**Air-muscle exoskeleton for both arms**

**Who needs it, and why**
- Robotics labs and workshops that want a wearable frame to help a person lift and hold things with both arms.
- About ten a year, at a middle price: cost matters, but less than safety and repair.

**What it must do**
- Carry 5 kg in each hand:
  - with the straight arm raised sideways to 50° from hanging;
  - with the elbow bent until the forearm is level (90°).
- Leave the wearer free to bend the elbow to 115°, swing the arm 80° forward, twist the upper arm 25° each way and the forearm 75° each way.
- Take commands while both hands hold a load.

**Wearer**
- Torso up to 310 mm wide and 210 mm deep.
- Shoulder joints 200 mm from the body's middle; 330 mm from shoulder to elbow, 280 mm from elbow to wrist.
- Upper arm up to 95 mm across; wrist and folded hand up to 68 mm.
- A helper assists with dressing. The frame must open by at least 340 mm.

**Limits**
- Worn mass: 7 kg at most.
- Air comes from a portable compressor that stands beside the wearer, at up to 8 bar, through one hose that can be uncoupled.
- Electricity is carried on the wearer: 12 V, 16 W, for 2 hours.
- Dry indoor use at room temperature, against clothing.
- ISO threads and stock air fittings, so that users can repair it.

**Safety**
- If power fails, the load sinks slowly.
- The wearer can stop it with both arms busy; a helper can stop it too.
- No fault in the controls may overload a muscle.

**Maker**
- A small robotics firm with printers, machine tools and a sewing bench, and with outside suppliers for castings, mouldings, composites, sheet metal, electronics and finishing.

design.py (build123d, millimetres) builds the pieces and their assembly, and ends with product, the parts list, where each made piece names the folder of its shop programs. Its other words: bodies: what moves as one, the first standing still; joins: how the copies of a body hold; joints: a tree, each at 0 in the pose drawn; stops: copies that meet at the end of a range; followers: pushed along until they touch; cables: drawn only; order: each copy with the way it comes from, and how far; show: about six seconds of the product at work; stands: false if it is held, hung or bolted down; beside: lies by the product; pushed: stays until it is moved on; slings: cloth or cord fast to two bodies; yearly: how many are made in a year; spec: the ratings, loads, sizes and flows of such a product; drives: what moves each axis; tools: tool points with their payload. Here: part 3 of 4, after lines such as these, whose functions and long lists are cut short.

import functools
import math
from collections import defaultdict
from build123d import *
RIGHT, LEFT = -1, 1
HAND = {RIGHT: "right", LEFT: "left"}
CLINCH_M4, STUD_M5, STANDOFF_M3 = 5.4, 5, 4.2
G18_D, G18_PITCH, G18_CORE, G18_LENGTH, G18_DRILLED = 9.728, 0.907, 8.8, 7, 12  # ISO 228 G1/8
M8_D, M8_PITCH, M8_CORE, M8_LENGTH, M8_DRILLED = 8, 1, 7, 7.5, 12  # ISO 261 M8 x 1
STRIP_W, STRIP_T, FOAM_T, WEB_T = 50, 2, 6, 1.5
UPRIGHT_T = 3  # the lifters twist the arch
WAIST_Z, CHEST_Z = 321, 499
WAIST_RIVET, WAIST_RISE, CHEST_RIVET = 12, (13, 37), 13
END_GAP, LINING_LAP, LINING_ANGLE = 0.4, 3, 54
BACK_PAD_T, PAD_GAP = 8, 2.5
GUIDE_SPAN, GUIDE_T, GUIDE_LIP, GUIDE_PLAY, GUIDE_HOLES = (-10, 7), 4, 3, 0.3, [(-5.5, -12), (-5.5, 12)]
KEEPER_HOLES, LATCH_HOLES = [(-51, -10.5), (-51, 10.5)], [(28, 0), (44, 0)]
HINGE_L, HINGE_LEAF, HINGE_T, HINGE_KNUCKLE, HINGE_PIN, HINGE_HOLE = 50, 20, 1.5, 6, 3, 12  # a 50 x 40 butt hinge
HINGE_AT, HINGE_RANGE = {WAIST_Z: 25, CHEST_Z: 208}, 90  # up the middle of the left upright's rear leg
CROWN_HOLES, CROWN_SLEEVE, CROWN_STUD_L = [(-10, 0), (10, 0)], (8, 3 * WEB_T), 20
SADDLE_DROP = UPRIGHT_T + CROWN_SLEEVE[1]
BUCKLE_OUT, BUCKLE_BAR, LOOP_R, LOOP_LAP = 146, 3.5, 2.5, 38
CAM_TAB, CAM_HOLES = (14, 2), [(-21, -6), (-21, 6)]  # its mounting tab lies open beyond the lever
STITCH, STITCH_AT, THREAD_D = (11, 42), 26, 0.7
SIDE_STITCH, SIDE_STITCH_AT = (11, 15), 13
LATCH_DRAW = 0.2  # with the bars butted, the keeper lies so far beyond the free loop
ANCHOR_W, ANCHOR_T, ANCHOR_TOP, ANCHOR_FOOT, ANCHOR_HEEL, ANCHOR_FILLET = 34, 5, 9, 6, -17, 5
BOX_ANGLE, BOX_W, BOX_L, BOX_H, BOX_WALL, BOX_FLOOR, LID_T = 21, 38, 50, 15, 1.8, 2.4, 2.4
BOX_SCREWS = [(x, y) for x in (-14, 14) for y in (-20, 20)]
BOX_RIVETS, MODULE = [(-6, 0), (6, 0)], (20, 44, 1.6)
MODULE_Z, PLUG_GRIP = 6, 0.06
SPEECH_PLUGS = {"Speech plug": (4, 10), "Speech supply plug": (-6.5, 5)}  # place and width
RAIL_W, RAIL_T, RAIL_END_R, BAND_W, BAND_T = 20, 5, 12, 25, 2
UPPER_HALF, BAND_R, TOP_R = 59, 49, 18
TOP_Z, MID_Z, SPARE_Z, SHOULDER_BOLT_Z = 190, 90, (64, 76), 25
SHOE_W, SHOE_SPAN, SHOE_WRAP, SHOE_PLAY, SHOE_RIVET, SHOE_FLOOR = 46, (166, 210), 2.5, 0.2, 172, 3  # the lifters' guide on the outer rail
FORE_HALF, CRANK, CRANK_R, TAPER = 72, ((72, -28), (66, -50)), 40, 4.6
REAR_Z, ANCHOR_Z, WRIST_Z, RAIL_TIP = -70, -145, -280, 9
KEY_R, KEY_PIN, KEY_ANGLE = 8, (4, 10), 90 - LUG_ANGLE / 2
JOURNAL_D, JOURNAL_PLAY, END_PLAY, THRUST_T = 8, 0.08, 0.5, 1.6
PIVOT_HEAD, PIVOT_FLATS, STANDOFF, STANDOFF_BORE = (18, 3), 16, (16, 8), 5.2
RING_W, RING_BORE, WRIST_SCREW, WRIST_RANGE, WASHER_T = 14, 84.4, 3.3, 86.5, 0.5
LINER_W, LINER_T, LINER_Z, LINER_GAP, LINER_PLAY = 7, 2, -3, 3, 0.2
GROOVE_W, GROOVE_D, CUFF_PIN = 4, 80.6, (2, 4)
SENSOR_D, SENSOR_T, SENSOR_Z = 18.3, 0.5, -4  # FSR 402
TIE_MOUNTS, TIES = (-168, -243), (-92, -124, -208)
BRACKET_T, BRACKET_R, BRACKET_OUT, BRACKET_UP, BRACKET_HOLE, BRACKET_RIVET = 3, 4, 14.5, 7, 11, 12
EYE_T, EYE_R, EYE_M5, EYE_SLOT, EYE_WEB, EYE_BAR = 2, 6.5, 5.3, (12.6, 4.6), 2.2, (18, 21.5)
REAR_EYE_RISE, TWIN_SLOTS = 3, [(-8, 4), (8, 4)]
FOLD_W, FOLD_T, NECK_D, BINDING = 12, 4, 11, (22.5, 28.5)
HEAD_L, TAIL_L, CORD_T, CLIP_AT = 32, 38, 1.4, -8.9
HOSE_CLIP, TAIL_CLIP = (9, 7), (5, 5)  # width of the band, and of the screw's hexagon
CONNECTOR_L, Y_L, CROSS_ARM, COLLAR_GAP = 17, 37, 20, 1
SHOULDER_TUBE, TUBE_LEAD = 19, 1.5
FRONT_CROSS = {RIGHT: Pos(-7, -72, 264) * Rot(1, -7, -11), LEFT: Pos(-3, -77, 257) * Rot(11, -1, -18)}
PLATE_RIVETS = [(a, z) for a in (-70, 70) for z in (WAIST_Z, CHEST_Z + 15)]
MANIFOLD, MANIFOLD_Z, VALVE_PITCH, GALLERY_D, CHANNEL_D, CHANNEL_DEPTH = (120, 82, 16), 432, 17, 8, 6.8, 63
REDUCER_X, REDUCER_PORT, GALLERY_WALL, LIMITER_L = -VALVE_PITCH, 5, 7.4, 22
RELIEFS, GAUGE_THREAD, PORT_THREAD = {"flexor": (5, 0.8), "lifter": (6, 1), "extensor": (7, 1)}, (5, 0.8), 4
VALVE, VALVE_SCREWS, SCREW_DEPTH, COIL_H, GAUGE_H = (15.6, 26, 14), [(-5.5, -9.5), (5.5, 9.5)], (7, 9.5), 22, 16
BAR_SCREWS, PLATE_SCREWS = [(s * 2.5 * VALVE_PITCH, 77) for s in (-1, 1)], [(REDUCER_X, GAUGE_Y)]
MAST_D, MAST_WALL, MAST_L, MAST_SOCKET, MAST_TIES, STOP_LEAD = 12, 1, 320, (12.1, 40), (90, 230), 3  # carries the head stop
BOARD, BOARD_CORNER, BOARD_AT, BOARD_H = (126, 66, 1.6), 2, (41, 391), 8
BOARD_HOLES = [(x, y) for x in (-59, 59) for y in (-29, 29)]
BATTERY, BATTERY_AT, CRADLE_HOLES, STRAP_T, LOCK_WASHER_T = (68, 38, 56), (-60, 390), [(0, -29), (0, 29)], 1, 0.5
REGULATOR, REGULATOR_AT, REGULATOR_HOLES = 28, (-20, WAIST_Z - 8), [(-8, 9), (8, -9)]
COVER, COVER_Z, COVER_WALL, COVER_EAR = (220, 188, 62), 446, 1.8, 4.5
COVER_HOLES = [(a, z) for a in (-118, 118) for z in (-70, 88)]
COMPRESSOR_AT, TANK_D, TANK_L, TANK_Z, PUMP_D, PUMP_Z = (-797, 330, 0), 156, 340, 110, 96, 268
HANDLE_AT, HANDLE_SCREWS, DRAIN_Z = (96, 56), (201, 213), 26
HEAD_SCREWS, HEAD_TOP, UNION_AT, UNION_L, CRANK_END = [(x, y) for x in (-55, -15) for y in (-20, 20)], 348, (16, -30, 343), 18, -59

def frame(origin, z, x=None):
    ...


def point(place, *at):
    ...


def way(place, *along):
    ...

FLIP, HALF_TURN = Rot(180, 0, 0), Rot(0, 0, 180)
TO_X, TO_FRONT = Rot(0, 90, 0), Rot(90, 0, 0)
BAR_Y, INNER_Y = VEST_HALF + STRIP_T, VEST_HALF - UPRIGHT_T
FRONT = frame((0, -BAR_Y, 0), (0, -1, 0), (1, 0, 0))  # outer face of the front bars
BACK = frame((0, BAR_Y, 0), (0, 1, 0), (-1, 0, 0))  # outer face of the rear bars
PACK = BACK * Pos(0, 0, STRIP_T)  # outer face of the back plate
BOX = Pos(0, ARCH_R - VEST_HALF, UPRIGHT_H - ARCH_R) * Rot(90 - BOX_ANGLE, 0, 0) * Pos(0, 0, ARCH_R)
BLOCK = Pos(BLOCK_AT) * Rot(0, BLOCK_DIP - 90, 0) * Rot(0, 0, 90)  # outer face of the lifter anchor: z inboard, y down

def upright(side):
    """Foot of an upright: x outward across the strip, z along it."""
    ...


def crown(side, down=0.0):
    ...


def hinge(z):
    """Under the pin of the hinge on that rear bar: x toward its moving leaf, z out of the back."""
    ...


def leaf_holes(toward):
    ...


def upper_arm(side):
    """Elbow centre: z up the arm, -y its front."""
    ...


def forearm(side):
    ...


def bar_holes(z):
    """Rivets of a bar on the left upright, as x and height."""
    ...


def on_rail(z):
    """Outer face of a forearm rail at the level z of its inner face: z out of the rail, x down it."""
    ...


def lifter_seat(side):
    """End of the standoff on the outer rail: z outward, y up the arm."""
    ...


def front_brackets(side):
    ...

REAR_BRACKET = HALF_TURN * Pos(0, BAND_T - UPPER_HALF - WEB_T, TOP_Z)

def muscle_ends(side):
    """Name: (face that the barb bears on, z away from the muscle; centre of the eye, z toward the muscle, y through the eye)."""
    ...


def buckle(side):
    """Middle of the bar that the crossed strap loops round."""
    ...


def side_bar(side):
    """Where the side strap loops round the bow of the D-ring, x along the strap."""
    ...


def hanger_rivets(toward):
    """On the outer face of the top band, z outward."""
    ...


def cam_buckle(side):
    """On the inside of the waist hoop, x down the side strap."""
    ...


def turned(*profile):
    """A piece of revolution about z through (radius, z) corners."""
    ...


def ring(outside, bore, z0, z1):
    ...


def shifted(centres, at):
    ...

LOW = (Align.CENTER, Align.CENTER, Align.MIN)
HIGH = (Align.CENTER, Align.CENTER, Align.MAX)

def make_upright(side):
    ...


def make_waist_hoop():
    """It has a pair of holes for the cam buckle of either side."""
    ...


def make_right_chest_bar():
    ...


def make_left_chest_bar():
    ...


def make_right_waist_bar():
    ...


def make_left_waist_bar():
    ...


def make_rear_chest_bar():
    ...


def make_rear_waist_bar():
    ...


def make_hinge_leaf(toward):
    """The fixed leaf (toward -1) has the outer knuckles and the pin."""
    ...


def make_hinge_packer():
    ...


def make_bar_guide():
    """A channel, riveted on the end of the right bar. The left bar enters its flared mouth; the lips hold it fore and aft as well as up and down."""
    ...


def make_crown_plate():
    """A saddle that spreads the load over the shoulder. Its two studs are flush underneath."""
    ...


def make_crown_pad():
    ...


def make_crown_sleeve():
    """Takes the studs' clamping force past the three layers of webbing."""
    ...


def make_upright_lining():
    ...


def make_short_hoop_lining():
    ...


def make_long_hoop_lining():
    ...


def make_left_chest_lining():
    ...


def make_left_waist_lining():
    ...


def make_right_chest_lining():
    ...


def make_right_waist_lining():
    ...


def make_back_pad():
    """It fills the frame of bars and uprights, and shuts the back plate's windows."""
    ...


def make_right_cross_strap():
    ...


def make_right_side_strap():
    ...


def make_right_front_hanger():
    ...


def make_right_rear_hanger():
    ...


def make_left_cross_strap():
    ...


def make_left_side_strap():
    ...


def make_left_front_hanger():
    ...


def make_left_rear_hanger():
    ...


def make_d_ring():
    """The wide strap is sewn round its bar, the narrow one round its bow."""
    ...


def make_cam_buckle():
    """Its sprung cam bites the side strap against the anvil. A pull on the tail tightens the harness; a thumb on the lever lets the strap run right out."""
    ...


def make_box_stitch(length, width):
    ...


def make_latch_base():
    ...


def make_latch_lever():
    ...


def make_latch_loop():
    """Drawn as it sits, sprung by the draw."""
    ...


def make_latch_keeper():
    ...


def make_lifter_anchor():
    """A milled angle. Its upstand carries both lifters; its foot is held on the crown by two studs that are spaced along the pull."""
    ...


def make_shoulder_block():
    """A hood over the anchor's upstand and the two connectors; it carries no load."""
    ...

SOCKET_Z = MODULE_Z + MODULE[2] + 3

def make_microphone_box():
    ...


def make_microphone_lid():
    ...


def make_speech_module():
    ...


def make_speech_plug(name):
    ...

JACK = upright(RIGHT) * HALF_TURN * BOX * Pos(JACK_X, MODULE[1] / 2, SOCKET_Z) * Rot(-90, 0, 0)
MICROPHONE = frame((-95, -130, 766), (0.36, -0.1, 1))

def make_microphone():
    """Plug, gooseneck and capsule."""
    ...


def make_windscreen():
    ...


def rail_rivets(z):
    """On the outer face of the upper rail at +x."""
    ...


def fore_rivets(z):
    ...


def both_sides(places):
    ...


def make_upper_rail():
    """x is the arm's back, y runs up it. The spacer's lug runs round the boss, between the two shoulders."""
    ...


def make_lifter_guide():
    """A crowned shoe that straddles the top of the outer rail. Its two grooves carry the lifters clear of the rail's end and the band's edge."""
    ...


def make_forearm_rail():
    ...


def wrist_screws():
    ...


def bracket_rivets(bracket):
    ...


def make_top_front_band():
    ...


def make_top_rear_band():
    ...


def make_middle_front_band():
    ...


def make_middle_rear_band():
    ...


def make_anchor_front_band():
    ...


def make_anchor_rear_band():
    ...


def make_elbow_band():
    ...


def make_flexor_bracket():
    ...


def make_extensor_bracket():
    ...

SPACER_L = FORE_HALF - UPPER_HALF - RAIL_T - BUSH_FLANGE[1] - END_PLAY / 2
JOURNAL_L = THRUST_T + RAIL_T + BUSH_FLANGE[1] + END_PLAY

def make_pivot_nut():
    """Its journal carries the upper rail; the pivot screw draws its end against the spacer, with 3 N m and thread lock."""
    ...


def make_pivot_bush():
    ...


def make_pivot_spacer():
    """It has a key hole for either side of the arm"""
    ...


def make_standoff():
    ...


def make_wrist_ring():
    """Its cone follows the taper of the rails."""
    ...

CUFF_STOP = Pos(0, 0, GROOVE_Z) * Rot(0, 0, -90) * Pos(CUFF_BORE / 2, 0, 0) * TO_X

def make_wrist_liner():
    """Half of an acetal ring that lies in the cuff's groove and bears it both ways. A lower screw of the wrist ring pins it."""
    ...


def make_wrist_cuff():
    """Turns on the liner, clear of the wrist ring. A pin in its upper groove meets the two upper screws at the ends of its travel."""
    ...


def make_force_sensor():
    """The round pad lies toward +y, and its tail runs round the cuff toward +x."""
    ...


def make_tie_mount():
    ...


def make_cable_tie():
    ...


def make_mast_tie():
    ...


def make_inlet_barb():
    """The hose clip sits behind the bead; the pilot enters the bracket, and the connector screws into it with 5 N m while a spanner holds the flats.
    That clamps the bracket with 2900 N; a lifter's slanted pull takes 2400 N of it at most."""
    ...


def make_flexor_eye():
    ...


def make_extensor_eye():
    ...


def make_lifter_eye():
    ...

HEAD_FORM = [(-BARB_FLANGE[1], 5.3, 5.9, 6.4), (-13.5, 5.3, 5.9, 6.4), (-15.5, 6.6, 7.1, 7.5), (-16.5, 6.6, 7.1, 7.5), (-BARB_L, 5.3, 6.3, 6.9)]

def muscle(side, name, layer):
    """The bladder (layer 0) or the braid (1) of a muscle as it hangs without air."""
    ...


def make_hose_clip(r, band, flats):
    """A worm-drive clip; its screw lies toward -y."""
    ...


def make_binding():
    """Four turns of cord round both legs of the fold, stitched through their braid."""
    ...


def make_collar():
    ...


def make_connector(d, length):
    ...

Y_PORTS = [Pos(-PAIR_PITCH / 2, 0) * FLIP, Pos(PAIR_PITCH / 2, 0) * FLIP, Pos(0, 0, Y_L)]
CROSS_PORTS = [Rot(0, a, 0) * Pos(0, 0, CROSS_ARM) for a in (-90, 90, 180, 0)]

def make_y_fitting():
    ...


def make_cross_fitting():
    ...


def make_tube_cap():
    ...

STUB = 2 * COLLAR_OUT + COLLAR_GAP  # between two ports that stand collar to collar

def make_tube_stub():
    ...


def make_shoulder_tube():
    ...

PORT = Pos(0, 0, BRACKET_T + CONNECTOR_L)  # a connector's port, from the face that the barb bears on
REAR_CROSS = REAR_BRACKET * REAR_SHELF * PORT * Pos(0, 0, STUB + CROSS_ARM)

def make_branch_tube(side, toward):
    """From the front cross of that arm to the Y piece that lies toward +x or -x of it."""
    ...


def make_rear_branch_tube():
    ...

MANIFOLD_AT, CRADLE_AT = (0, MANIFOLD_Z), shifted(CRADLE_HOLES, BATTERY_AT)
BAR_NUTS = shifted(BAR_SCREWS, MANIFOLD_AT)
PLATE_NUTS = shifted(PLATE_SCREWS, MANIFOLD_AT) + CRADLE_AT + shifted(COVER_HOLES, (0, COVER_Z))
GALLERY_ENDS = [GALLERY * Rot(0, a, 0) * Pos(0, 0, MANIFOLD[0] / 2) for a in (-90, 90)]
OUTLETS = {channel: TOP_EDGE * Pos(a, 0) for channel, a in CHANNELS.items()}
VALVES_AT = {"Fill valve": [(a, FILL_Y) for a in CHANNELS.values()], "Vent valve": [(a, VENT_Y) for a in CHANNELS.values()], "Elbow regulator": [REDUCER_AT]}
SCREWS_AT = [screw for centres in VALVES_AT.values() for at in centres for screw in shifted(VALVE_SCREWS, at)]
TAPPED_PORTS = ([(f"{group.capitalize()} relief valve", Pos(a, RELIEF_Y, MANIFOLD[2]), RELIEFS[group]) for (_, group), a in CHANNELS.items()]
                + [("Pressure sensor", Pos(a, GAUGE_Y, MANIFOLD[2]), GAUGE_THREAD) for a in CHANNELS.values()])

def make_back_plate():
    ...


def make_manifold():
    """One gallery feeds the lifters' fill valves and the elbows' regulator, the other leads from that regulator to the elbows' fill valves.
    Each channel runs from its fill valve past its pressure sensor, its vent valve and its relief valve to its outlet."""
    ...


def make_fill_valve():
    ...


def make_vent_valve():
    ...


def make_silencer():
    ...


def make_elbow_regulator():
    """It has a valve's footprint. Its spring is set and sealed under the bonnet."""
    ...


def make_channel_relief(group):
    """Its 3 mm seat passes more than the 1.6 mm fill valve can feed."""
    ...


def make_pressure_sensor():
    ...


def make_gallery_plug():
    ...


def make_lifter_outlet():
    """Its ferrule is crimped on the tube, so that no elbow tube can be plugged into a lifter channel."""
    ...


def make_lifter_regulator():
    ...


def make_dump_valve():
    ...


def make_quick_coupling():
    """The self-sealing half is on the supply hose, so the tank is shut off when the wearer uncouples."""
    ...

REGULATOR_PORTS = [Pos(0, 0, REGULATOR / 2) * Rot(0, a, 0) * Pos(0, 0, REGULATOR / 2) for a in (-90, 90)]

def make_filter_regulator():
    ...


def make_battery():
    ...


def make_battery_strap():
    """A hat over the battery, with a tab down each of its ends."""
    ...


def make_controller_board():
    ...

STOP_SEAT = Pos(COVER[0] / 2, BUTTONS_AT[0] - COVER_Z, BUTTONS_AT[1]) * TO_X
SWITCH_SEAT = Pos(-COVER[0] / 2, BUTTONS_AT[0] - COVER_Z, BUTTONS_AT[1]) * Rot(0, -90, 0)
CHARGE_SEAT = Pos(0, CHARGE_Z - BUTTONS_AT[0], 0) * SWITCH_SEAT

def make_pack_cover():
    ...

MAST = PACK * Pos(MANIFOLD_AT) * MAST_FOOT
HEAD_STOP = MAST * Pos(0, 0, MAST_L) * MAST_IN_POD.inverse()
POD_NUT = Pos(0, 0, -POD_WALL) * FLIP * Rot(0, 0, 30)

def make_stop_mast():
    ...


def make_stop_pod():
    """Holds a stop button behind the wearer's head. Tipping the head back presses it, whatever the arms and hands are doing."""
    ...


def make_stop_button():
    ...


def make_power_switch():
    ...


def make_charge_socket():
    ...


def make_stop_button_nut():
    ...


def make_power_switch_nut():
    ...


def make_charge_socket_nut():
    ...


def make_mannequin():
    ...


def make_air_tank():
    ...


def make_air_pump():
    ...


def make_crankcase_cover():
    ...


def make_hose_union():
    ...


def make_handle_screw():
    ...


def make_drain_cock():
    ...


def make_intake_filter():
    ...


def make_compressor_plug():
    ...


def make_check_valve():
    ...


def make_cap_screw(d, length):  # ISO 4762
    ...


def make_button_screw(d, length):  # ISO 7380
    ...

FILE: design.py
def make_pan_screw(d, length):  # ISO 7045, and the tapping screw
    head_d, head_h = {2.2: (4.2, 1.8), 3: (5.6, 2.4), 4: (8, 3.1)}[d]
    with BuildPart() as screw:
        Cylinder(head_d / 2, head_h, align=LOW)
        fillet(screw.edges().group_by(Axis.Z)[-1], head_h / 2)
        Cylinder(d / 2, length, align=HIGH)
        with Locations(Pos(0, 0, head_h), Pos(0, 0, head_h) * Rot(0, 0, 90)):
            Box(head_d * 0.55, d * 0.2, head_h * 0.6, align=HIGH, mode=Mode.SUBTRACT)
    return screw.part


def make_rivet(d, grip):
    with BuildPart() as rivet:
        with BuildSketch(Plane.XZ):
            with BuildLine():
                r, h = 0.875 * d, 0.6 * d
                ball = (r * r + h * h) / (2 * h)
                RadiusArc((0.1, h), (r, 0), ball)
                Polyline((r, 0), (d / 2, 0), (d / 2, -grip), (r, -grip))
                RadiusArc((r, -grip), (0.1, -grip - h), ball)
                Polyline((0.1, -grip - h), (0, -grip - h), (0, h), (0.1, h))
            make_face()
        revolve(axis=Axis.Z)
    return rivet.part


def make_nut(d, height, collar=0):  # ISO 4032, and with a collar ISO 7040
    flats = {4: 7, 5: 8}[d]
    with BuildPart() as nut:
        with BuildSketch():
            RegularPolygon(flats / 2, 6, major_radius=False)
        extrude(amount=height)
        if collar:
            add(turned((0, height), (flats * 0.47, height), (flats * 0.4, height + collar), (0, height + collar)))
        Hole(d / 2)
    return nut.part


def make_dome_nut():  # DIN 1587 M5
    with BuildPart() as nut:
        Cylinder(3.8, 10, align=LOW)
        fillet(nut.edges().group_by(Axis.Z)[-1], 3.6)
        add(make_nut(5, 4))
        Cylinder(2.5, 6, align=LOW, mode=Mode.SUBTRACT)
    return nut.part


def make_clinch_nut():
    return turned((2, -0.9), (CLINCH_M4 / 2, -0.9), (CLINCH_M4 / 2, 0), (3.95, 0), (3.95, 2), (2, 2))


def make_stud(d, length):  # self-clinching, flush
    return turned((0, 0), (d / 2, 0), (d / 2, length - 0.6), (d / 2 - 0.6, length), (0, length))


def make_dowel(d, length):  # ISO 2338
    return turned((0, 0), (d * 0.4, 0), (d / 2, d * 0.1), (d / 2, length - d * 0.1), (d * 0.4, length), (0, length))


# ---------------------------------------------------------------- assembly, in the order of the work
PLACES, BODIES, JOINS, ORDER, SLINGS, NAMED = defaultdict(list), defaultdict(list), [], [], [], {}
UP, DOWN = (0, 0, 1), (0, 0, -1)
ON_FRONT, ON_BACK = (0, -1, 0), (0, 1, 0)
HALF = {RIGHT: "vest", LEFT: "left half"}  # the left half of the vest swings open on two hinges


def xyz(vector):
    return [round(v, 4) for v in vector]


def put(name, body, *places):
    """Places copies of a piece on a body, and gives their names."""
    copies = [f"{name}-{len(PLACES[name]) + k + 1}" for k in range(len(places))]
    PLACES[name] += places
    BODIES[body] += copies
    return copies


def step(copies, toward=None, travel=40, **how):
    ORDER.append({"put": copies, **({"from": [round(v, 5) for v in toward], "travel": travel} if toward else {}), **how})


def fit(name, body, *places, along=UP, travel=30):
    """Places copies and fits each along an axis of its own; those that come from one side share a step."""
    copies, sides = put(name, body, *places), defaultdict(list)
    for copy, place in zip(copies, places):
        sides[tuple(round(v, 5) + 0.0 for v in way(place, *along))].append(copy)
    for toward, some in sides.items():
        step(some, toward, travel)
    return copies


def join(copies, others, how):
    JOINS.extend([a, b, how] for a, b in zip(copies, others * len(copies) if len(others) == 1 else others))


def aside(name, first, toward, travel):
    """The steps from number first on are done on the bench, and the result is fitted as one."""
    ORDER[first:] = [{"group": name, "steps": ORDER[first:]}]
    step([f"@{name}"], toward, travel)


def fitting(name, body, place, ports, toward=UP, travel=25):
    """A push-in fitting with its release collars."""
    copies = put(name, body, place) + put(f"{name} collar", body, *[place * p for p in ports])
    step(copies, way(place, *toward), travel)
    return copies[:1]


def connector(body, seat, name="Connector"):
    return fitting(name, body, seat, [Pos(0, 0, CONNECTOR_L)])

def build_vest():
    door = HALF[LEFT]
    uprights = {RIGHT: put("Upright", "vest", upright(RIGHT))}
    step(uprights[RIGHT])
    for name, nuts in (("Rear chest bar", BAR_NUTS), ("Rear waist bar", shifted(REGULATOR_HOLES, REGULATOR_AT))):
        rear_bar = fit(name, "vest", BACK * Pos(0, 0, -STRIP_T))
        join(fit("Clinch nut M4", "vest", *[BACK * Pos(x, z, -STRIP_T) * FLIP for x, z in nuts]), rear_bar, "press")
    fit("Rivet 4x5", "vest", *[BACK * Pos(at) for z in HINGE_AT for at in bar_holes(z)])
    uprights[LEFT] = put("Hinged upright", door, upright(LEFT))
    step(uprights[LEFT], ON_FRONT)
    bars = {}
    for word, z in (("chest", CHEST_Z), ("waist", WAIST_Z)):
        face, holes = FRONT * Pos(0, z), {side: [FRONT * Pos(side * x, h) for x, h in bar_holes(z)] for side in HAND}
        bars[RIGHT, z] = fit(f"Right {word} bar", "vest", FRONT * Pos(0, 0, -STRIP_T))
        fit("Rivet 4x5", "vest", *holes[RIGHT])
        fit("Bar guide", "vest", face * Pos(0, 0, -STRIP_T - GUIDE_T), along=(1, 0, 0))
        fit("Rivet 3x6", "vest", *[face * Pos(at) for at in GUIDE_HOLES])
        bars[LEFT, z] = put(f"Left {word} bar", door, FRONT * Pos(0, 0, -STRIP_T))
        step(bars[LEFT, z], path=[[10, 0, 0], [0, -30, 0]])
        if z == CHEST_Z:
            fit("Bar screw", door, *holes[LEFT])
            fit("Nut M4", door, *[p * Pos(0, 0, -STRIP_T - UPRIGHT_T) * FLIP for p in holes[LEFT]])
        else:
            fit("Rivet 4x5", door, *holes[LEFT])
        keeper = face * Pos(-LATCH_DRAW, 0)
        latch = put("Latch base", door, face) + put("Latch lever", f"{word} lever", face) + put("Latch loop", f"{word} loop", face) + put("Latch keeper", "vest", keeper)
        NAMED[word] = (face, latch[2:])
        step(latch, ON_FRONT)
        fit("Rivet 4x3.5", door, *[face * Pos(x, y, -STRIP_T) * FLIP for x, y in LATCH_HOLES])
        fit("Bar screw", "vest", *[keeper * Pos(x, y, 2) for x, y in KEEPER_HOLES])
        fit("Nut M4", "vest", *[keeper * Pos(x, y, -STRIP_T) * FLIP for x, y in KEEPER_HOLES])
    NAMED["butt"] = bars[LEFT, CHEST_Z] + bars[RIGHT, CHEST_Z]

    hoops = {}
    for side in HAND:
        hoops[side] = fit("Waist hoop", HALF[side], upright(side), along=(1, 0, 0), travel=60)
        legs = (1, -1) if side == RIGHT else (1,)
        fit("Rivet 4x5", HALF[side], *[upright(side) * Pos(WAIST_RIVET, -t * BAR_Y, w) * Rot(90 * t, 0, 0) for t in legs for w in WAIST_RISE])
    fit("Hinge packer", door, hinge(CHEST_Z) * Pos(0, 0, -STRIP_T))
    for z in HINGE_AT:
        step(put("Hinge fixed leaf", "vest", hinge(z)) + put("Hinge moving leaf", door, hinge(z)), ON_BACK)
    for rivet, body, toward in (("Rivet 4x3.5", "vest", -1), ("Rivet 4x6.5", door, 1)):
        fit(rivet, body, *[hinge(z) * Pos(x, y, HINGE_T) for z in HINGE_AT for x, y in leaf_holes(toward)])

    box = upright(RIGHT) * HALF_TURN * BOX
    fit("Microphone box", "vest", box)
    fit("Rivet 3x5.4", "vest", *[box * Pos(x, y, BOX_FLOOR) for x, y in BOX_RIVETS])
    module = fit("Speech module", "vest", box * Pos(0, 0, MODULE_Z))
    fit("Microphone lid", "vest", box * Pos(0, 0, BOX_H))
    fit("Lid screw", "vest", *[box * Pos(x, y, BOX_H + LID_T / 2) for x, y in BOX_SCREWS])
    for name, (x, _) in SPEECH_PLUGS.items():
        NAMED[name] = box * Pos(x, -MODULE[1] / 2, SOCKET_Z)
        join(fit(name, "vest", NAMED[name], along=(0, -1, 0)), module, "press")
    microphone = put("Microphone", "vest", Location())
    step(microphone, way(JACK, 0, 0, 1), 20)
    join(microphone, module, "press")
    join(fit("Windscreen", "vest", MICROPHONE), microphone, "press")

    for side, z in bars:
        word = "chest" if z == CHEST_Z else "waist"
        join(fit(f"{HAND[side].capitalize()} {word} lining", HALF[side], FRONT * Pos(0, 0, -STRIP_T - FOAM_T), along=DOWN), bars[side, z], "glue")
    for side, body in HALF.items():
        for turn in (Location(), HALF_TURN):
            lining = upright(side) * Pos(-LINING_LAP, 0, 0) * turn
            join(fit("Upright lining", body, lining, along=(0, 1, -0.4)), uprights[side], "glue")
        middle = upright(side) * Pos(0, 0, STRIP_W / 2) * Rot(90 - 90 * side, 0, 0)
        for name, inward in (("Short hoop lining", 1), ("Long hoop lining", -1)):
            join(fit(name, body, middle, along=(-1, inward, 0), travel=12), hoops[side], "glue")

    for side, body in HALF.items():
        for word in ("front", "rear"):
            NAMED[side, word] = put(f"{HAND[side].capitalize()} {word} hanger", body, Location())
            step(NAMED[side, word], in_place="threaded")
    for side, body in HALF.items():
        hand = HAND[side].capitalize()
        fit("Cam buckle", body, cam_buckle(side))
        fit("Buckle rivet", body, *[cam_buckle(side) * Pos(x, y, CAM_TAB[1]) for x, y in CAM_HOLES])
        cross, narrow = put(f"{hand} cross strap", body, Location()), put(f"{hand} side strap", body, Location())
        step(cross, in_place="threaded")
        d_ring = put("D-ring", body, buckle(side))
        step(d_ring, along=cross[0])
        step(narrow, in_place="threaded")
        stitches = (put("Box stitch", body, buckle(side) * Pos(-STITCH_AT, 0, LOOP_R + WEB_T / 2))
                    + put("Side stitch", body, buckle(side) * side_bar(side) * Pos(SIDE_STITCH_AT, 0, LOOP_R + WEB_T / 2)))
        step(stitches, in_place="threaded")
        join(stitches, cross + narrow, "sew")
        join(cross + narrow, d_ring, "sew")
        SLINGS.append([cross[0], body, HALF[-side]])
    for side, body in HALF.items():
        first, under = len(ORDER), crown(side, SADDLE_DROP + STRIP_T)
        clamp = fit("Crown plate", body, upright(side))
        join(fit("Crown stud", body, *[under * Pos(at) for at in CROWN_HOLES], along=DOWN), clamp, "press")
        NAMED[side, "pad"] = fit("Crown pad", body, upright(side), along=DOWN)
        join(NAMED[side, "pad"], clamp, "glue")
        fit("Crown sleeve", body, *[under * Pos(x, y, STRIP_T) for x, y in CROWN_HOLES])
        aside(f"{HAND[side]} crown plate", first, way(under, *DOWN), 30)
        anchor = put("Lifter anchor", body, crown(side) * BLOCK)
        step(anchor, way(under, *UP))
        fit("Dome nut", body, *[crown(side) * Pos(x, y, ANCHOR_FOOT) for x, y in CROWN_HOLES])
        join(fit("Shoulder block", body, crown(side) * BLOCK, along=(0, -1, 0), travel=40), anchor, "glue")


def build_pack():
    first = len(ORDER)
    back = fit("Back plate", "vest", BACK)
    join(fit("Clinch nut M4", "vest", *[BACK * Pos(at) * FLIP for at in PLATE_NUTS]), back, "press")
    join(fit("Board standoff", "vest", *[BACK * Pos(at) for at in shifted(BOARD_HOLES, BOARD_AT)], along=DOWN), back, "press")
    join(fit("Back pad", "vest", BACK * Pos(0, 0, -BACK_PAD_T), along=DOWN), back, "glue")
    aside("back plate", first, ON_BACK, 40)
    fit("Rivet 4x4", "vest", *[PACK * Pos(at) for at in PLATE_RIVETS])

    first, block = len(ORDER), PACK * Pos(MANIFOLD_AT)
    manifold = fit("Manifold", "vest", block)
    for name, seat, _ in TAPPED_PORTS:
        fit(name, "vest", block * seat)
    for name, centres in VALVES_AT.items():
        fit(name, "vest", *[block * Pos(a, y, MANIFOLD[2]) for a, y in centres])
    fit("Valve screw", "vest", *[block * Pos(x, y, MANIFOLD[2] + VALVE[2]) for x, y in SCREWS_AT])
    fit("Silencer", "vest", *[block * Pos(a, y, MANIFOLD[2] + VALVE[2] + COIL_H) for a, y in VALVES_AT["Vent valve"]])
    fit("Lifter outlet", "vest", *[block * OUTLETS[side, "lifter"] for side in HAND])
    for seat in [OUTLETS[side, group] for side in HAND for group in ("flexor", "extensor")] + GALLERY_ENDS[:1]:
        connector("vest", block * seat)
    fit("Gallery plug", "vest", block * GALLERY_ENDS[1])
    mast = fit("Stop mast", "vest", MAST, travel=50)
    join(mast, manifold, "glue")
    aside("valve block", first, ON_BACK, 60)
    for name, holes in (("Long manifold screw", BAR_SCREWS), ("Manifold screw", PLATE_SCREWS)):
        fit(name, "vest", *[block * Pos(x, y, MANIFOLD[2]) for x, y in holes])

    first, unit = len(ORDER), PACK * Pos(REGULATOR_AT)
    fit("Filter regulator", "vest", unit)
    fit("Lifter regulator", "vest", unit * REGULATOR_PORTS[0])
    connector("vest", unit * REGULATOR_PORTS[0] * Pos(0, 0, LIMITER_L))
    fit("Dump valve", "vest", unit * REGULATOR_PORTS[1])
    fit("Quick coupling", "vest", unit * REGULATOR_PORTS[1] * Pos(0, 0, 36))
    aside("air inlet", first, ON_BACK, 50)
    fit("Regulator screw", "vest", *[unit * Pos(x, y, REGULATOR) for x, y in REGULATOR_HOLES])

    fit("Controller board", "vest", PACK * Pos(*BOARD_AT, BOARD_H - STRIP_T))
    fit("Board screw", "vest", *[PACK * Pos(x, y, BOARD_H - STRIP_T + BOARD[2]) for x, y in shifted(BOARD_HOLES, BOARD_AT)])
    fit("Battery", "vest", PACK * Pos(BATTERY_AT), travel=50)
    fit("Battery strap", "vest", PACK * Pos(BATTERY_AT), travel=70)
    fit("Strap lock washer", "vest", *[PACK * Pos(x, y, STRAP_T) for x, y in CRADLE_AT])
    fit("Strap screw", "vest", *[PACK * Pos(x, y, STRAP_T + LOCK_WASHER_T) for x, y in CRADLE_AT])

    first, cover = len(ORDER), PACK * Pos(0, COVER_Z)
    fit("Pack cover", "vest", cover)
    for name, seat in (("Stop button", STOP_SEAT), ("Power switch", SWITCH_SEAT), ("Charge socket", CHARGE_SEAT)):
        fit(name, "vest", cover * seat, travel=35)
        fit(f"{name} nut", "vest", cover * seat * Pos(0, 0, -COVER_WALL) * FLIP)
    aside("cover", first, ON_BACK, 80)
    fit("Cover screw", "vest", *[cover * Pos(x, y, COVER_EAR) for x, y in COVER_HOLES])

    first = len(ORDER)
    join(fit("Stop pod", "vest", HEAD_STOP), mast, "glue")
    fit("Stop button nut", "vest", HEAD_STOP * POD_NUT)
    fit("Stop button", "vest", HEAD_STOP, travel=35)
    aside("head stop", first, UP, 50)
    for z in MAST_TIES:
        tie = put("Mast tie", "vest", MAST * Pos(0, 0, z))
        step(tie, in_place="tied")
        join(tie, mast, "tie")


def clip_turn(side, name):
    """A flexor's or lifter's clip has its screw on the side away from its neighbour, but for flexor B, where the screw's head points that way. The extensors' screws all lie on one side."""
    away = side * {"flexor A": 1, "flexor B": -1, "flexor C": 1, "flexor D": -1, "lifter A": -1}.get(name, 1)
    if name == "flexor B":
        return Rot(0, 90 - 90 * away, 0)
    return Rot(0, 0, 90 * away) * Rot(0, 90 + 90 * away, 0)


def build_arm(side):
    hand, upper, fore = HAND[side], upper_arm(side), forearm(side)
    arm, lower, wrist = f"{hand} upper arm", f"{hand} forearm", f"{hand} wrist"
    on_upper, on_fore = (lambda places: [upper * p for p in places]), (lambda places: [fore * p for p in places])
    rails = [upper * frame((x, 0, 0), (1, 0, 0), (0, 1, 0)) for x in (UPPER_HALF, -UPPER_HALF - RAIL_T)]
    start = len(ORDER)

    fit("Top front band", arm, upper)
    fit("Top rear band", arm, upper, along=(0, 1, 0))
    rail = fit("Upper rail", arm, rails[0]) + fit("Upper rail", arm, rails[1], along=DOWN)
    fit("Rivet 4x9", arm, *on_upper(both_sides(rail_rivets(TOP_Z))))
    shoe = upper * Rot(0, 0, 90 - 90 * side) * Pos(UPPER_HALF + RAIL_T, 0, 0)
    fit("Lifter guide", arm, shoe, along=(1, 0, 0))
    fit("Rivet 3x8", arm, shoe * Pos(SHOE_FLOOR, 0, SHOE_RIVET) * TO_X)
    fit("Middle front band", arm, upper, along=(0, -1, 0))
    fit("Middle rear band", arm, upper, along=(0, 1, 0))
    fit("Rivet 4x9", arm, *on_upper(both_sides(rail_rivets(MID_Z))))
    for place in front_brackets(side):
        fit("Flexor bracket", arm, upper * place, along=(0, -1, 0))
        fit("Bright rivet 3x5", arm, *on_upper(bracket_rivets(place)))
    pivots = on_upper(both_sides([Pos(UPPER_HALF, 0, 0) * TO_X]))
    join(fit("Pivot bush", arm, *pivots), rail, "press")
    NAMED[side, "rail"] = rail[0]

    first = len(ORDER)
    fit("Anchor front band", lower, fore)
    fit("Anchor rear band", lower, fore, along=(0, 1, 0))
    rail = fit("Forearm rail", lower, fore, fore * HALF_TURN, along=(1, 0, 0))
    fit("Rivet 4x9", lower, *on_fore(both_sides(fore_rivets(ANCHOR_Z))))
    fit("Elbow band", lower, fore, along=(0, 1, 0))
    fit("Rivet 4x7", lower, *on_fore(both_sides(fore_rivets(REAR_Z))))
    hub = fore * Pos(0, 0, WRIST_Z)
    fit("Wrist ring", lower, hub, along=(0, 1, 0), travel=70)
    inner = len(ORDER)
    cuff = fit("Wrist cuff", wrist, hub)
    NAMED[side, "cuff stop"] = fit("Cuff pin", wrist, hub * CUFF_STOP)
    join(NAMED[side, "cuff stop"], cuff, "press")
    NAMED[side, "sensor"] = hub * Pos(0, 0, SENSOR_Z) * Rot(0, 90 - 90 * side, 0)
    join(fit("Force sensor", wrist, NAMED[side, "sensor"], along=(0, -1, 0), travel=20), cuff, "glue")
    fit("Wrist liner", lower, *[hub * Pos(0, 0, LINER_Z) * turn for turn in (Location(), HALF_TURN)], along=(1, 0, 0), travel=50)
    aside(f"{hand} cuff", inner, way(hub, *DOWN), 40)
    NAMED[side, "guides"] = fit("Guide screw", lower, *on_fore(both_sides(wrist_screws()[:1])))
    seats = on_fore(both_sides(wrist_screws()[1:]))
    fit("Ring washer", lower, *seats)
    fit("Ring screw", lower, *[s * Pos(0, 0, WASHER_T) for s in seats])
    faces = on_fore(both_sides([Pos(FORE_HALF, 0, 0) * TO_X]))
    NAMED[side, "spacers"] = fit("Pivot spacer", lower, *[f * FLIP * Rot(0, 0, a) for f, a in zip(faces, (-KEY_ANGLE, KEY_ANGLE))], travel=20)
    pins = fit("Key pin", lower, *[f * Pos(KEY_R, 0, RAIL_T - KEY_PIN[1]) for f in faces])
    join(pins, rail, "press")
    join(pins, NAMED[side, "spacers"], "press")
    outer = fore * Rot(0, 0, 90 - 90 * side)
    join(fit("Tie mount", lower, *[outer * on_rail(z) for z in TIE_MOUNTS]), [rail[side < 0]], "glue")
    for z in TIES:
        tie = put("Cable tie", lower, outer * on_rail(z))
        step(tie, in_place="tied")
        join(tie, [rail[side < 0]], "tie")
    aside(f"{hand} forearm", first, way(upper, *DOWN), 60)
    seats = [f * Pos(0, 0, -SPACER_L - JOURNAL_L) for f in faces]
    fit("Thrust washer", lower, *[s * Pos(0, 0, 0.02) for s in seats], along=DOWN, travel=20)
    fit("Pivot nut", lower, *seats, along=DOWN, travel=20)
    fit("Pivot screw", lower, *[f * Pos(0, 0, RAIL_T) for f in faces])

    ends = muscle_ends(side)
    eyes = {name: tail * Rot(90, 0, 0) * Pos(0, 0, -EYE_T / 2) for name, (_, tail) in ends.items()}
    links = {}
    for name in ends:
        if name.startswith("flexor"):
            inside = eyes[name] * Pos(0, 0, -BAND_T - 0.25) * FLIP
            step(put("Anchor screw", lower, inside), path=[xyz(way(inside, *UP) * 25), xyz(way(fore, *DOWN) * 50)])
            links[name] = fit("Flexor eye", lower, eyes[name])
            fit("Dome nut", lower, eyes[name] * Pos(0, 0, EYE_T))
        elif name.startswith("extensor"):
            links[name] = fit("Extensor eye", lower, eyes[name])
            fit("Rivet 3x4", lower, eyes[name] * Pos(0, REAR_EYE_RISE, EYE_T - 0.03 * (name[-1] != "B")))
    bolt = upper * Pos(side * UPPER_HALF, 0, SHOULDER_BOLT_Z) * Rot(0, -side * 90, 0)
    fit("Shoulder bolt", arm, bolt, travel=40)
    fit("Standoff", arm, upper * lifter_seat(side) * Pos(0, 0, -STANDOFF[1]))
    links["lifter A"] = links["lifter B"] = fit("Lifter eye", arm, upper * lifter_seat(side))
    fit("Lock nut M5", arm, upper * lifter_seat(side) * Pos(0, 0, EYE_T))
    ports, barbs = {}, {}

    def inlets(kind, body, thickness=BRACKET_T):
        """Each muscle's barb and connector screw together through their bracket."""
        for name, (head, _) in ends.items():
            if name.startswith(kind):
                barbs[name] = fit("Inlet barb", body, head, along=DOWN)
                ports[name] = connector(body, head * Pos(0, 0, thickness), "Muscle connector")

    def branch(body, names, tube, gap, thickness=BRACKET_T):
        """A Y piece on two neighbouring muscles."""
        seats = [ends[n][0] * Pos(0, 0, thickness + CONNECTOR_L) for n in names]
        tubes = fit(tube, body, *seats)
        middle = Pos((seats[1].position - seats[0].position) / 2) * seats[0] * Pos(0, 0, gap)
        y = fitting("Y fitting", body, middle, Y_PORTS)
        join(tubes, ports[names[0]] + ports[names[1]], "press")  # here and below: the fitting's collet grips the tube, and its collar lets it go
        join(tubes, y, "press")
        return y, middle * Y_PORTS[2]

    inlets("flexor", arm)
    ys = branch(arm, ("flexor A", "flexor B"), "Tube stub", STUB)[0] + branch(arm, ("flexor C", "flexor D"), "Tube stub", STUB)[0]
    place = upper * FRONT_CROSS[side]
    first = len(ORDER)
    cross = fitting("Cross fitting", arm, place, CROSS_PORTS)
    stub = fit("Tube stub", arm, place * CROSS_PORTS[2], travel=12)
    cap = fitting("Tube cap", arm, place * CROSS_PORTS[2] * Pos(0, 0, STUB) * FLIP, [Location()], DOWN, 12)
    aside(f"{hand} cross", first, way(upper, 0, -1, 0), 30)
    tubes = [put(f"{hand.capitalize()} {word} branch tube", arm, upper)[0] for word in ("outer", "inner")]
    step(tubes, in_place="threaded")
    join(tubes + stub, cross, "press")
    join(tubes + stub, ys + cap, "press")
    NAMED[side, "flexor port"] = place * CROSS_PORTS[3]
    aside(f"{hand} arm", start, way(upper, *DOWN), 120)

    fit("Bright rivet 4x3.5", arm, *[upper * p * Pos(0, 0, WEB_T) for p in hanger_rivets(-1)])
    fit("Extensor bracket", arm, upper * REAR_BRACKET, along=(0, -1, 0))
    fit("Bright rivet 3x6.5", arm, *on_upper(bracket_rivets(REAR_BRACKET)))
    SLINGS.extend([NAMED[side, word][0], HALF[side], arm] for word in ("front", "rear"))

    inlets("extensor", arm)
    centre = ends["extensor B"][0] * PORT
    stub = fit("Tube stub", arm, centre)
    cross = fitting("Cross fitting", arm, upper * REAR_CROSS, CROSS_PORTS, travel=14)
    tubes = put("Rear branch tube", arm, *[centre * Rot(0, 0, 90 + 90 * s) for s in (side, -side)])
    step(tubes, in_place="threaded")
    join(tubes + stub, cross, "press")
    join(tubes + stub, ports["extensor A"] + ports["extensor C"] + ports["extensor B"], "press")
    NAMED[side, "extensor port"] = upper * REAR_CROSS * CROSS_PORTS[3]
    inlets("lifter", HALF[side], ANCHOR_T)
    NAMED[side, "lifter port"] = branch(HALF[side], ("lifter A", "lifter B"), "Shoulder tube", STUB + SHOULDER_TUBE, ANCHOR_T)[1]

    for name, (head, tail) in ends.items():
        top, bottom, rides = (HALF[side], arm, lower) if name.startswith("lifter") else (arm, lower, HALF[side])
        bladder, braid = (put(f"{hand.capitalize()} {name} {layer}", rides, Location()) for layer in ("bladder", "braid"))
        step(bladder, in_place="threaded")
        step(braid, in_place="threaded")
        clip = put("Hose clip", top, head * Pos(0, 0, CLIP_AT) * clip_turn(side, name))
        step(clip, along=braid[0])
        binding = put("Binding", bottom, tail)
        step(binding, in_place="wound")
        join(barbs[name] + braid, bladder, "press")  # the braid lies loose on the bladder, but for its two ends under clip and binding
        join(clip, braid, "clamp")
        join(binding, braid, "tie")  # it shuts the loop round the bar of the eye
        if name.startswith("lifter"):  # its screw lies outward, with the head away from its neighbour
            clip = put("Tail clip", bottom, tail * Pos(0, 0, sum(BINDING) / 2) * Rot(0, 90 + 90 * side * (1 if name[-1] == "A" else -1), 0))
            step(clip, along=braid[0])
            join(clip, binding, "clamp")
        SLINGS.extend([hose, top, bottom] for hose in bladder + braid)
        NAMED[side, name] = barbs[name] + links[name]


COMPRESSOR = Pos(COMPRESSOR_AT)
CHECK_VALVE = COMPRESSOR * Pos(-112, -14, TANK_Z + TANK_D / 2 + 2)
HOSE_UNION = COMPRESSOR * Pos(UNION_AT) * TO_FRONT
COMPRESSOR_PLUG = Pos(60, 300, 12) * TO_X


def build_stand():
    torso = put("Mannequin", "vest", Location())
    opened = {copy: [500, 0, 0] for body in (HALF[LEFT], "chest lever", "chest loop", "waist lever", "waist loop") for copy in BODIES[body]}
    step(torso, path=[xyz(way(upright(RIGHT), -1, 0, 0) * 220), [0, -400, 0]], aside=opened)
    join(NAMED[RIGHT, "pad"], torso, "rests")
    step(put("Air tank", "vest", COMPRESSOR) + put("Air pump", "vest", COMPRESSOR) + put("Check valve", "vest", CHECK_VALVE)
         + put("Handle screw", "vest", *[COMPRESSOR * Pos(HANDLE_AT[0], -HANDLE_AT[1] - 5, z) * TO_FRONT for z in HANDLE_SCREWS])
         + put("Head screw", "vest", *[COMPRESSOR * Pos(x, y, HEAD_TOP) for x, y in HEAD_SCREWS]) + put("Hose union", "vest", HOSE_UNION)
         + put("Crankcase cover", "vest", COMPRESSOR * Pos(CRANK_END, 0, PUMP_Z - PUMP_D / 2))
         + put("Drain cock", "vest", COMPRESSOR * Pos(0, 0, DRAIN_Z))
         + put("Intake filter", "vest", COMPRESSOR * Pos(-74, 16, 320) * Rot(0, -90, 0)), UP, 400)
    step(put("Compressor plug", "vest", COMPRESSOR_PLUG), ON_BACK, 50)


build_vest()
build_pack()
build_stand()
build_arm(RIGHT)
build_arm(LEFT)


def copies(name, piece):
    return [place * piece for place in PLACES[name]]


if __name__ == "__main__":
    assembly = Compound(children=[
        *copies("Upright", make_upright(RIGHT)),  # Upright
        *copies("Hinged upright", make_upright(LEFT)),  # Hinged upright
        *copies("Waist hoop", make_waist_hoop()),  # Waist hoop
        *copies("Right chest bar", make_right_chest_bar()),  # Right chest bar
        *copies("Left chest bar", make_left_chest_bar()),  # Left chest bar
        *copies("Right waist bar", make_right_waist_bar()),  # Right waist bar
        *copies("Left waist bar", make_left_waist_bar()),  # Left waist bar
        *copies("Rear chest bar", make_rear_chest_bar()),  # Rear chest bar
        *copies("Rear waist bar", make_rear_waist_bar()),  # Rear waist bar
        *copies("Crown plate", make_crown_plate()),  # Crown plate
        *copies("Crown sleeve", make_crown_sleeve()),  # Crown sleeve
        *copies("Lifter anchor", make_lifter_anchor()),  # Lifter anchor
        *copies("Hinge packer", make_hinge_packer()),  # Hinge packer
        *copies("Back plate", make_back_plate()),  # Back plate
        *copies("Battery strap", make_battery_strap()),  # Battery strap
        *copies("Middle front band", make_middle_front_band()),  # Middle front band
        *copies("Middle rear band", make_middle_rear_band()),  # Middle rear band
        *copies("Anchor rear band", make_anchor_rear_band()),  # Anchor rear band
        *copies("Top front band", make_top_front_band()),  # Top front band
        *copies("Top rear band", make_top_rear_band()),  # Top rear band
        *copies("Anchor front band", make_anchor_front_band()),  # Anchor front band
        *copies("Elbow band", make_elbow_band()),  # Elbow band
        *copies("Upper rail", make_upper_rail()),  # Upper rail
        *copies("Forearm rail", make_forearm_rail()),  # Forearm rail
        *copies("Standoff", make_standoff()),  # Standoff
        *copies("Wrist ring", make_wrist_ring()),  # Wrist ring
        *copies("Wrist cuff", make_wrist_cuff()),  # Wrist cuff
        *copies("Wrist liner", make_wrist_liner()),  # Wrist liner
        *copies("Manifold", make_manifold()),  # Manifold
        *copies("Stop mast", make_stop_mast()),  # Stop mast
        *copies("Inlet barb", make_inlet_barb()),  # Inlet barb
        *copies("Flexor eye", make_flexor_eye()),  # Flexor eye
        *copies("Lifter eye", make_lifter_eye()),  # Lifter eye
        *copies("Extensor eye", make_extensor_eye()),  # Extensor eye
        *copies("Flexor bracket", make_flexor_bracket()),  # Flexor bracket
        *copies("Extensor bracket", make_extensor_bracket()),  # Extensor bracket
        *copies("Pivot nut", make_pivot_nut()),  # Pivot nut
        *copies("Pivot spacer", make_pivot_spacer()),  # Pivot spacer
        *copies("Pivot bush", make_pivot_bush()),  # Pivot bush
        *copies("Bar guide", make_bar_guide()),  # Bar guide
        *copies("Shoulder block", make_shoulder_block()),  # Shoulder block
        *copies("Lifter guide", make_lifter_guide()),  # Lifter guide
        *copies("Microphone box", make_microphone_box()),  # Microphone box
        *copies("Microphone lid", make_microphone_lid()),  # Microphone lid
        *copies("Pack cover", make_pack_cover()),  # Pack cover
        *copies("Stop pod", make_stop_pod()),  # Stop pod
        *copies("Upright lining", make_upright_lining()),  # Upright lining
        *copies("Short hoop lining", make_short_hoop_lining()),  # Short hoop lining
        *copies("Long hoop lining", make_long_hoop_lining()),  # Long hoop lining
        *copies("Left chest lining", make_left_chest_lining()),  # Left chest lining
        *copies("Left waist lining", make_left_waist_lining()),  # Left waist lining
        *copies("Right chest lining", make_right_chest_lining()),  # Right chest lining
        *copies("Right waist lining", make_right_waist_lining()),  # Right waist lining
        *copies("Crown pad", make_crown_pad()),  # Crown pad
        *copies("Back pad", make_back_pad()),  # Back pad
        *copies("Right cross strap", make_right_cross_strap()),  # Right cross strap
        *copies("Right side strap", make_right_side_strap()),  # Right side strap
        *copies("Right front hanger", make_right_front_hanger()),  # Right front hanger
        *copies("Right rear hanger", make_right_rear_hanger()),  # Right rear hanger
        *copies("Left cross strap", make_left_cross_strap()),  # Left cross strap
        *copies("Left side strap", make_left_side_strap()),  # Left side strap
        *copies("Left front hanger", make_left_front_hanger()),  # Left front hanger
        *copies("Left rear hanger", make_left_rear_hanger()),  # Left rear hanger
        *copies("Controller board", make_controller_board()),  # Controller board
        *copies("Right flexor A bladder", muscle(RIGHT, "flexor A", 0)),  # Right flexor A bladder
        *copies("Right flexor A braid", muscle(RIGHT, "flexor A", 1)),  # Right flexor A braid
        *copies("Right flexor B bladder", muscle(RIGHT, "flexor B", 0)),  # Right flexor B bladder
        *copies("Right flexor B braid", muscle(RIGHT, "flexor B", 1)),  # Right flexor B braid
        *copies("Right flexor C bladder", muscle(RIGHT, "flexor C", 0)),  # Right flexor C bladder
        *copies("Right flexor C braid", muscle(RIGHT, "flexor C", 1)),  # Right flexor C braid
        *copies("Right flexor D bladder", muscle(RIGHT, "flexor D", 0)),  # Right flexor D bladder
        *copies("Right flexor D braid", muscle(RIGHT, "flexor D", 1)),  # Right flexor D braid
        *copies("Right extensor A bladder", muscle(RIGHT, "extensor A", 0)),  # Right extensor A bladder
        *copies("Right extensor A braid", muscle(RIGHT, "extensor A", 1)),  # Right extensor A braid
        *copies("Right extensor B bladder", muscle(RIGHT, "extensor B", 0)),  # Right extensor B bladder
        *copies("Right extensor B braid", muscle(RIGHT, "extensor B", 1)),  # Right extensor B braid
        *copies("Right extensor C bladder", muscle(RIGHT, "extensor C", 0)),  # Right extensor C bladder
        *copies("Right extensor C braid", muscle(RIGHT, "extensor C", 1)),  # Right extensor C braid
        *copies("Right lifter A bladder", muscle(RIGHT, "lifter A", 0)),  # Right lifter A bladder
        *copies("Right lifter A braid", muscle(RIGHT, "lifter A", 1)),  # Right lifter A braid
        *copies("Right lifter B bladder", muscle(RIGHT, "lifter B", 0)),  # Right lifter B bladder
        *copies("Right lifter B braid", muscle(RIGHT, "lifter B", 1)),  # Right lifter B braid
        *copies("Left flexor A bladder", muscle(LEFT, "flexor A", 0)),  # Left flexor A bladder
        *copies("Left flexor A braid", muscle(LEFT, "flexor A", 1)),  # Left flexor A braid
        *copies("Left flexor B bladder", muscle(LEFT, "flexor B", 0)),  # Left flexor B bladder
        *copies("Left flexor B braid", muscle(LEFT, "flexor B", 1)),  # Left flexor B braid
        *copies("Left flexor C bladder", muscle(LEFT, "flexor C", 0)),  # Left flexor C bladder
        *copies("Left flexor C braid", muscle(LEFT, "flexor C", 1)),  # Left flexor C braid
        *copies("Left flexor D bladder", muscle(LEFT, "flexor D", 0)),  # Left flexor D bladder
        *copies("Left flexor D braid", muscle(LEFT, "flexor D", 1)),  # Left flexor D braid
        *copies("Left extensor A bladder", muscle(LEFT, "extensor A", 0)),  # Left extensor A bladder
        *copies("Left extensor A braid", muscle(LEFT, "extensor A", 1)),  # Left extensor A braid
        *copies("Left extensor B bladder", muscle(LEFT, "extensor B", 0)),  # Left extensor B bladder
        *copies("Left extensor B braid", muscle(LEFT, "extensor B", 1)),  # Left extensor B braid

        *copies("Left extensor C bladder", muscle(LEFT, "extensor C", 0)),  # Left extensor C bladder
        *copies("Left extensor C braid", muscle(LEFT, "extensor C", 1)),  # Left extensor C braid
        *copies("Left lifter A bladder", muscle(LEFT, "lifter A", 0)),  # Left lifter A bladder
        *copies("Left lifter A braid", muscle(LEFT, "lifter A", 1)),  # Left lifter A braid
        *copies("Left lifter B bladder", muscle(LEFT, "lifter B", 0)),  # Left lifter B bladder
        *copies("Left lifter B braid", muscle(LEFT, "lifter B", 1)),  # Left lifter B braid
        *copies("Hose clip", make_hose_clip(HEAD_FORM[0][3], *HOSE_CLIP)),  # Hose clip
        *copies("Tail clip", make_hose_clip(NECK_D / 2 + CORD_T, *TAIL_CLIP)),  # Tail clip
        *copies("Binding", make_binding()),  # Binding
        *copies("Connector", make_connector(G18_D, G18_LENGTH)),  # Connector
        *copies("Connector collar", make_collar()),  # Connector collar
        *copies("Muscle connector", make_connector(M8_D, M8_LENGTH)),  # Muscle connector
        *copies("Muscle connector collar", make_collar()),  # Muscle connector collar
        *copies("Y fitting", make_y_fitting()),  # Y fitting
        *copies("Y fitting collar", make_collar()),  # Y fitting collar
        *copies("Cross fitting", make_cross_fitting()),  # Cross fitting
        *copies("Cross fitting collar", make_collar()),  # Cross fitting collar
        *copies("Tube cap", make_tube_cap()),  # Tube cap
        *copies("Tube cap collar", make_collar()),  # Tube cap collar
        *copies("Tube stub", make_tube_stub()),  # Tube stub
        *copies("Shoulder tube", make_shoulder_tube()),  # Shoulder tube
        *copies("Rear branch tube", make_rear_branch_tube()),  # Rear branch tube
        *copies("Right outer branch tube", make_branch_tube(RIGHT, -1)),  # Right outer branch tube
        *copies("Right inner branch tube", make_branch_tube(RIGHT, 1)),  # Right inner branch tube
        *copies("Left outer branch tube", make_branch_tube(LEFT, 1)),  # Left outer branch tube
        *copies("Left inner branch tube", make_branch_tube(LEFT, -1)),  # Left inner branch tube
        *copies("Box stitch", make_box_stitch(*STITCH)),  # Box stitch
        *copies("Side stitch", make_box_stitch(*SIDE_STITCH)),  # Side stitch
        *copies("Hinge fixed leaf", make_hinge_leaf(-1)),  # Hinge fixed leaf
        *copies("Hinge moving leaf", make_hinge_leaf(1)),  # Hinge moving leaf
        *copies("Latch base", make_latch_base()),  # Latch base
        *copies("Latch lever", make_latch_lever()),  # Latch lever
        *copies("Latch loop", make_latch_loop()),  # Latch loop
        *copies("Latch keeper", make_latch_keeper()),  # Latch keeper
        *copies("D-ring", make_d_ring()),  # D-ring
        *copies("Cam buckle", make_cam_buckle()),  # Cam buckle
        *copies("Speech module", make_speech_module()),  # Speech module
        *copies("Speech plug", make_speech_plug("Speech plug")),  # Speech plug
        *copies("Speech supply plug", make_speech_plug("Speech supply plug")),  # Speech supply plug
        *copies("Microphone", make_microphone()),  # Microphone
        *copies("Windscreen", make_windscreen()),  # Windscreen
        *copies("Force sensor", make_force_sensor()),  # Force sensor
        *copies("Tie mount", make_tie_mount()),  # Tie mount
        *copies("Cable tie", make_cable_tie()),  # Cable tie
        *copies("Mast tie", make_mast_tie()),  # Mast tie
        *copies("Fill valve", make_fill_valve()),  # Fill valve
        *copies("Vent valve", make_vent_valve()),  # Vent valve
        *copies("Silencer", make_silencer()),  # Silencer
        *copies("Pressure sensor", make_pressure_sensor()),  # Pressure sensor
        *copies("Lifter regulator", make_lifter_regulator()),  # Lifter regulator
        *copies("Elbow regulator", make_elbow_regulator()),  # Elbow regulator
        *copies("Gallery plug", make_gallery_plug()),  # Gallery plug
        *copies("Lifter outlet", make_lifter_outlet()),  # Lifter outlet
        *copies("Flexor relief valve", make_channel_relief("flexor")),  # Flexor relief valve
        *copies("Extensor relief valve", make_channel_relief("extensor")),  # Extensor relief valve
        *copies("Lifter relief valve", make_channel_relief("lifter")),  # Lifter relief valve
        *copies("Dump valve", make_dump_valve()),  # Dump valve
        *copies("Quick coupling", make_quick_coupling()),  # Quick coupling
        *copies("Filter regulator", make_filter_regulator()),  # Filter regulator
        *copies("Battery", make_battery()),  # Battery
        *copies("Stop button", make_stop_button()),  # Stop button
        *copies("Stop button nut", make_stop_button_nut()),  # Stop button nut
        *copies("Power switch", make_power_switch()),  # Power switch
        *copies("Power switch nut", make_power_switch_nut()),  # Power switch nut
        *copies("Charge socket", make_charge_socket()),  # Charge socket
        *copies("Charge socket nut", make_charge_socket_nut()),  # Charge socket nut
        *copies("Mannequin", make_mannequin()),  # Mannequin
        *copies("Compressor plug", make_compressor_plug()),  # Compressor plug
        *copies("Air tank", make_air_tank()),  # Air tank
        *copies("Air pump", make_air_pump()),  # Air pump
        *copies("Intake filter", make_intake_filter()),  # Intake filter
        *copies("Check valve", make_check_valve()),  # Check valve
        *copies("Handle screw", make_handle_screw()),  # Handle screw
        *copies("Head screw", make_handle_screw()),  # Head screw
        *copies("Hose union", make_hose_union()),  # Hose union
        *copies("Crankcase cover", make_crankcase_cover()),  # Crankcase cover
        *copies("Drain cock", make_drain_cock()),  # Drain cock
        *copies("Rivet 4x4", make_rivet(4, 4)),  # Rivet 4x4
        *copies("Rivet 4x3.5", make_rivet(4, 3.5)),  # Rivet 4x3.5
        *copies("Rivet 4x7", make_rivet(4, 7)),  # Rivet 4x7
        *copies("Rivet 4x9", make_rivet(4, 9)),  # Rivet 4x9
        *copies("Rivet 4x5", make_rivet(4, 5)),  # Rivet 4x5
        *copies("Rivet 4x6.5", make_rivet(4, 6.5)),  # Rivet 4x6.5
        *copies("Rivet 3x6", make_rivet(3, 6)),  # Rivet 3x6
        *copies("Rivet 3x8", make_rivet(3, 8)),  # Rivet 3x8
        *copies("Rivet 3x5.4", make_rivet(3, 5.4)),  # Rivet 3x5.4
        *copies("Rivet 3x4", make_rivet(3, 4)),  # Rivet 3x4
        *copies("Buckle rivet", make_rivet(3, CAM_TAB[1] + STRIP_T)),  # Buckle rivet
        *copies("Bright rivet 4x3.5", make_rivet(4, 3.5)),  # Bright rivet 4x3.5
        *copies("Bright rivet 3x5", make_rivet(3, 5)),  # Bright rivet 3x5
        *copies("Bright rivet 3x6.5", make_rivet(3, 6.5)),  # Bright rivet 3x6.5
        *copies("Bar screw", make_pan_screw(4, 8)),  # Bar screw
        *copies("Crown stud", make_stud(STUD_M5, CROWN_STUD_L)),  # Crown stud
        *copies("Anchor screw", make_button_screw(5, 8)),  # Anchor screw
        *copies("Shoulder bolt", make_button_screw(5, 25)),  # Shoulder bolt
        *copies("Pivot screw", make_cap_screw(6, 20)),  # Pivot screw
        *copies("Guide screw", make_button_screw(3, 12)),  # Guide screw
        *copies("Ring screw", make_button_screw(3, 12)),  # Ring screw
        *copies("Valve screw", make_cap_screw(3, 20)),  # Valve screw
        *copies("Manifold screw", make_cap_screw(4, 20)),  # Manifold screw
        *copies("Long manifold screw", make_cap_screw(4, 22)),  # Long manifold screw
        *copies("Regulator screw", make_cap_screw(4, 35)),  # Regulator screw
        *copies("Board screw", make_pan_screw(3, 6)),  # Board screw
        *copies("Strap screw", make_pan_screw(4, 6)),  # Strap screw
        *copies("Cover screw", make_pan_screw(4, 8)),  # Cover screw
        *copies("Lid screw", make_pan_screw(2.2, 9.5)),  # Lid screw
        *copies("Nut M4", make_nut(4, 3.2)),  # Nut M4
        *copies("Ring washer", ring(7, 3.2, 0, WASHER_T)),  # Ring washer
        *copies("Lock nut M5", make_nut(5, 4.7, 1.5)),  # Lock nut M5
        *copies("Clinch nut M4", make_clinch_nut()),  # Clinch nut M4
        *copies("Dome nut", make_dome_nut()),  # Dome nut
        *copies("Strap lock washer", ring(9, 4.3, 0, LOCK_WASHER_T)),  # Strap lock washer
        *copies("Board standoff", ring(STANDOFF_M3, 3, 0, BOARD_H)),  # Board standoff
        *copies("Cuff pin", make_dowel(*CUFF_PIN)),  # Cuff pin
        *copies("Key pin", make_dowel(*KEY_PIN)),  # Key pin
        *copies("Thrust washer", ring(16, 8.4, 0, THRUST_T)),  # Thrust washer
    ])


# ---------------------------------------------------------------- product
SHEET, BAR, STAINLESS = ("aluminium 5052-H32", "aluminium"), ("aluminium 6061-T6", "aluminium"), ("stainless steel 304", "stainless steel")
HARD_SHEET = ("aluminium 7075-T6", "aluminium")  # the uprights, bands and rails that carry the muscles' pull
SOFT_RIVET = "aluminium 1050-H14"  # through plastic pieces, and set on the metal side
PRINTED, FOAM, WEBBING = ("PETG", "#85878a plastic"), ("foam", "#e0d3a2 foam"), ("fabric", "#1b1b1d fabric")
BLACK, COLLAR_BLUE, TUBE_BLUE = "#161618 plastic", "#2f62e0 plastic", "#1680dc plastic"
COMPRESSOR_NAME = "12 V piston compressor with 3 litre tank, 8 bar"
WORN_GRAMS = 5900
BAR_PRESSURE, PAYLOAD_KG = 4.1, 5
MUSCLE_BAR, RELIEF_BAR = {"lifter": 3, "flexor": 1.5, "extensor": 1}, {"lifter": 3.3, "flexor": 1.7, "extensor": 1.2}


def made(name, stuff, **more):
    return {"folder": name.lower().replace(" ", "_"), "material": stuff[0], "finish": stuff[1], **more}


def bought(name, finish=None, **more):
    return {"bought": name, **({"finish": finish} if finish else {}), **more}


def thread(place, d, pitch, length, male=False):
    return {"male": male, "d": d, "pitch": pitch, "from": xyz(place.position), "to": xyz(point(place, 0, 0, -length))}


def g18(place, male=False):
    return thread(place, G18_D, G18_PITCH, G18_LENGTH + 0.5 * (not male), male)


MANIFOLD_THREADS = [g18(p) for p in (*GALLERY_ENDS, *OUTLETS.values())] + [thread(seat, *size, PORT_THREAD + 1.5) for _, seat, size in TAPPED_PORTS]


# The shoulder's three angles: lean raises the arm sideways (toward +x), tilt swings it forward, turn twists it
RAISE, SWING = ({side: f"{HAND[side]} shoulder.{angle}" for side in HAND} for angle in ("lean", "tilt"))
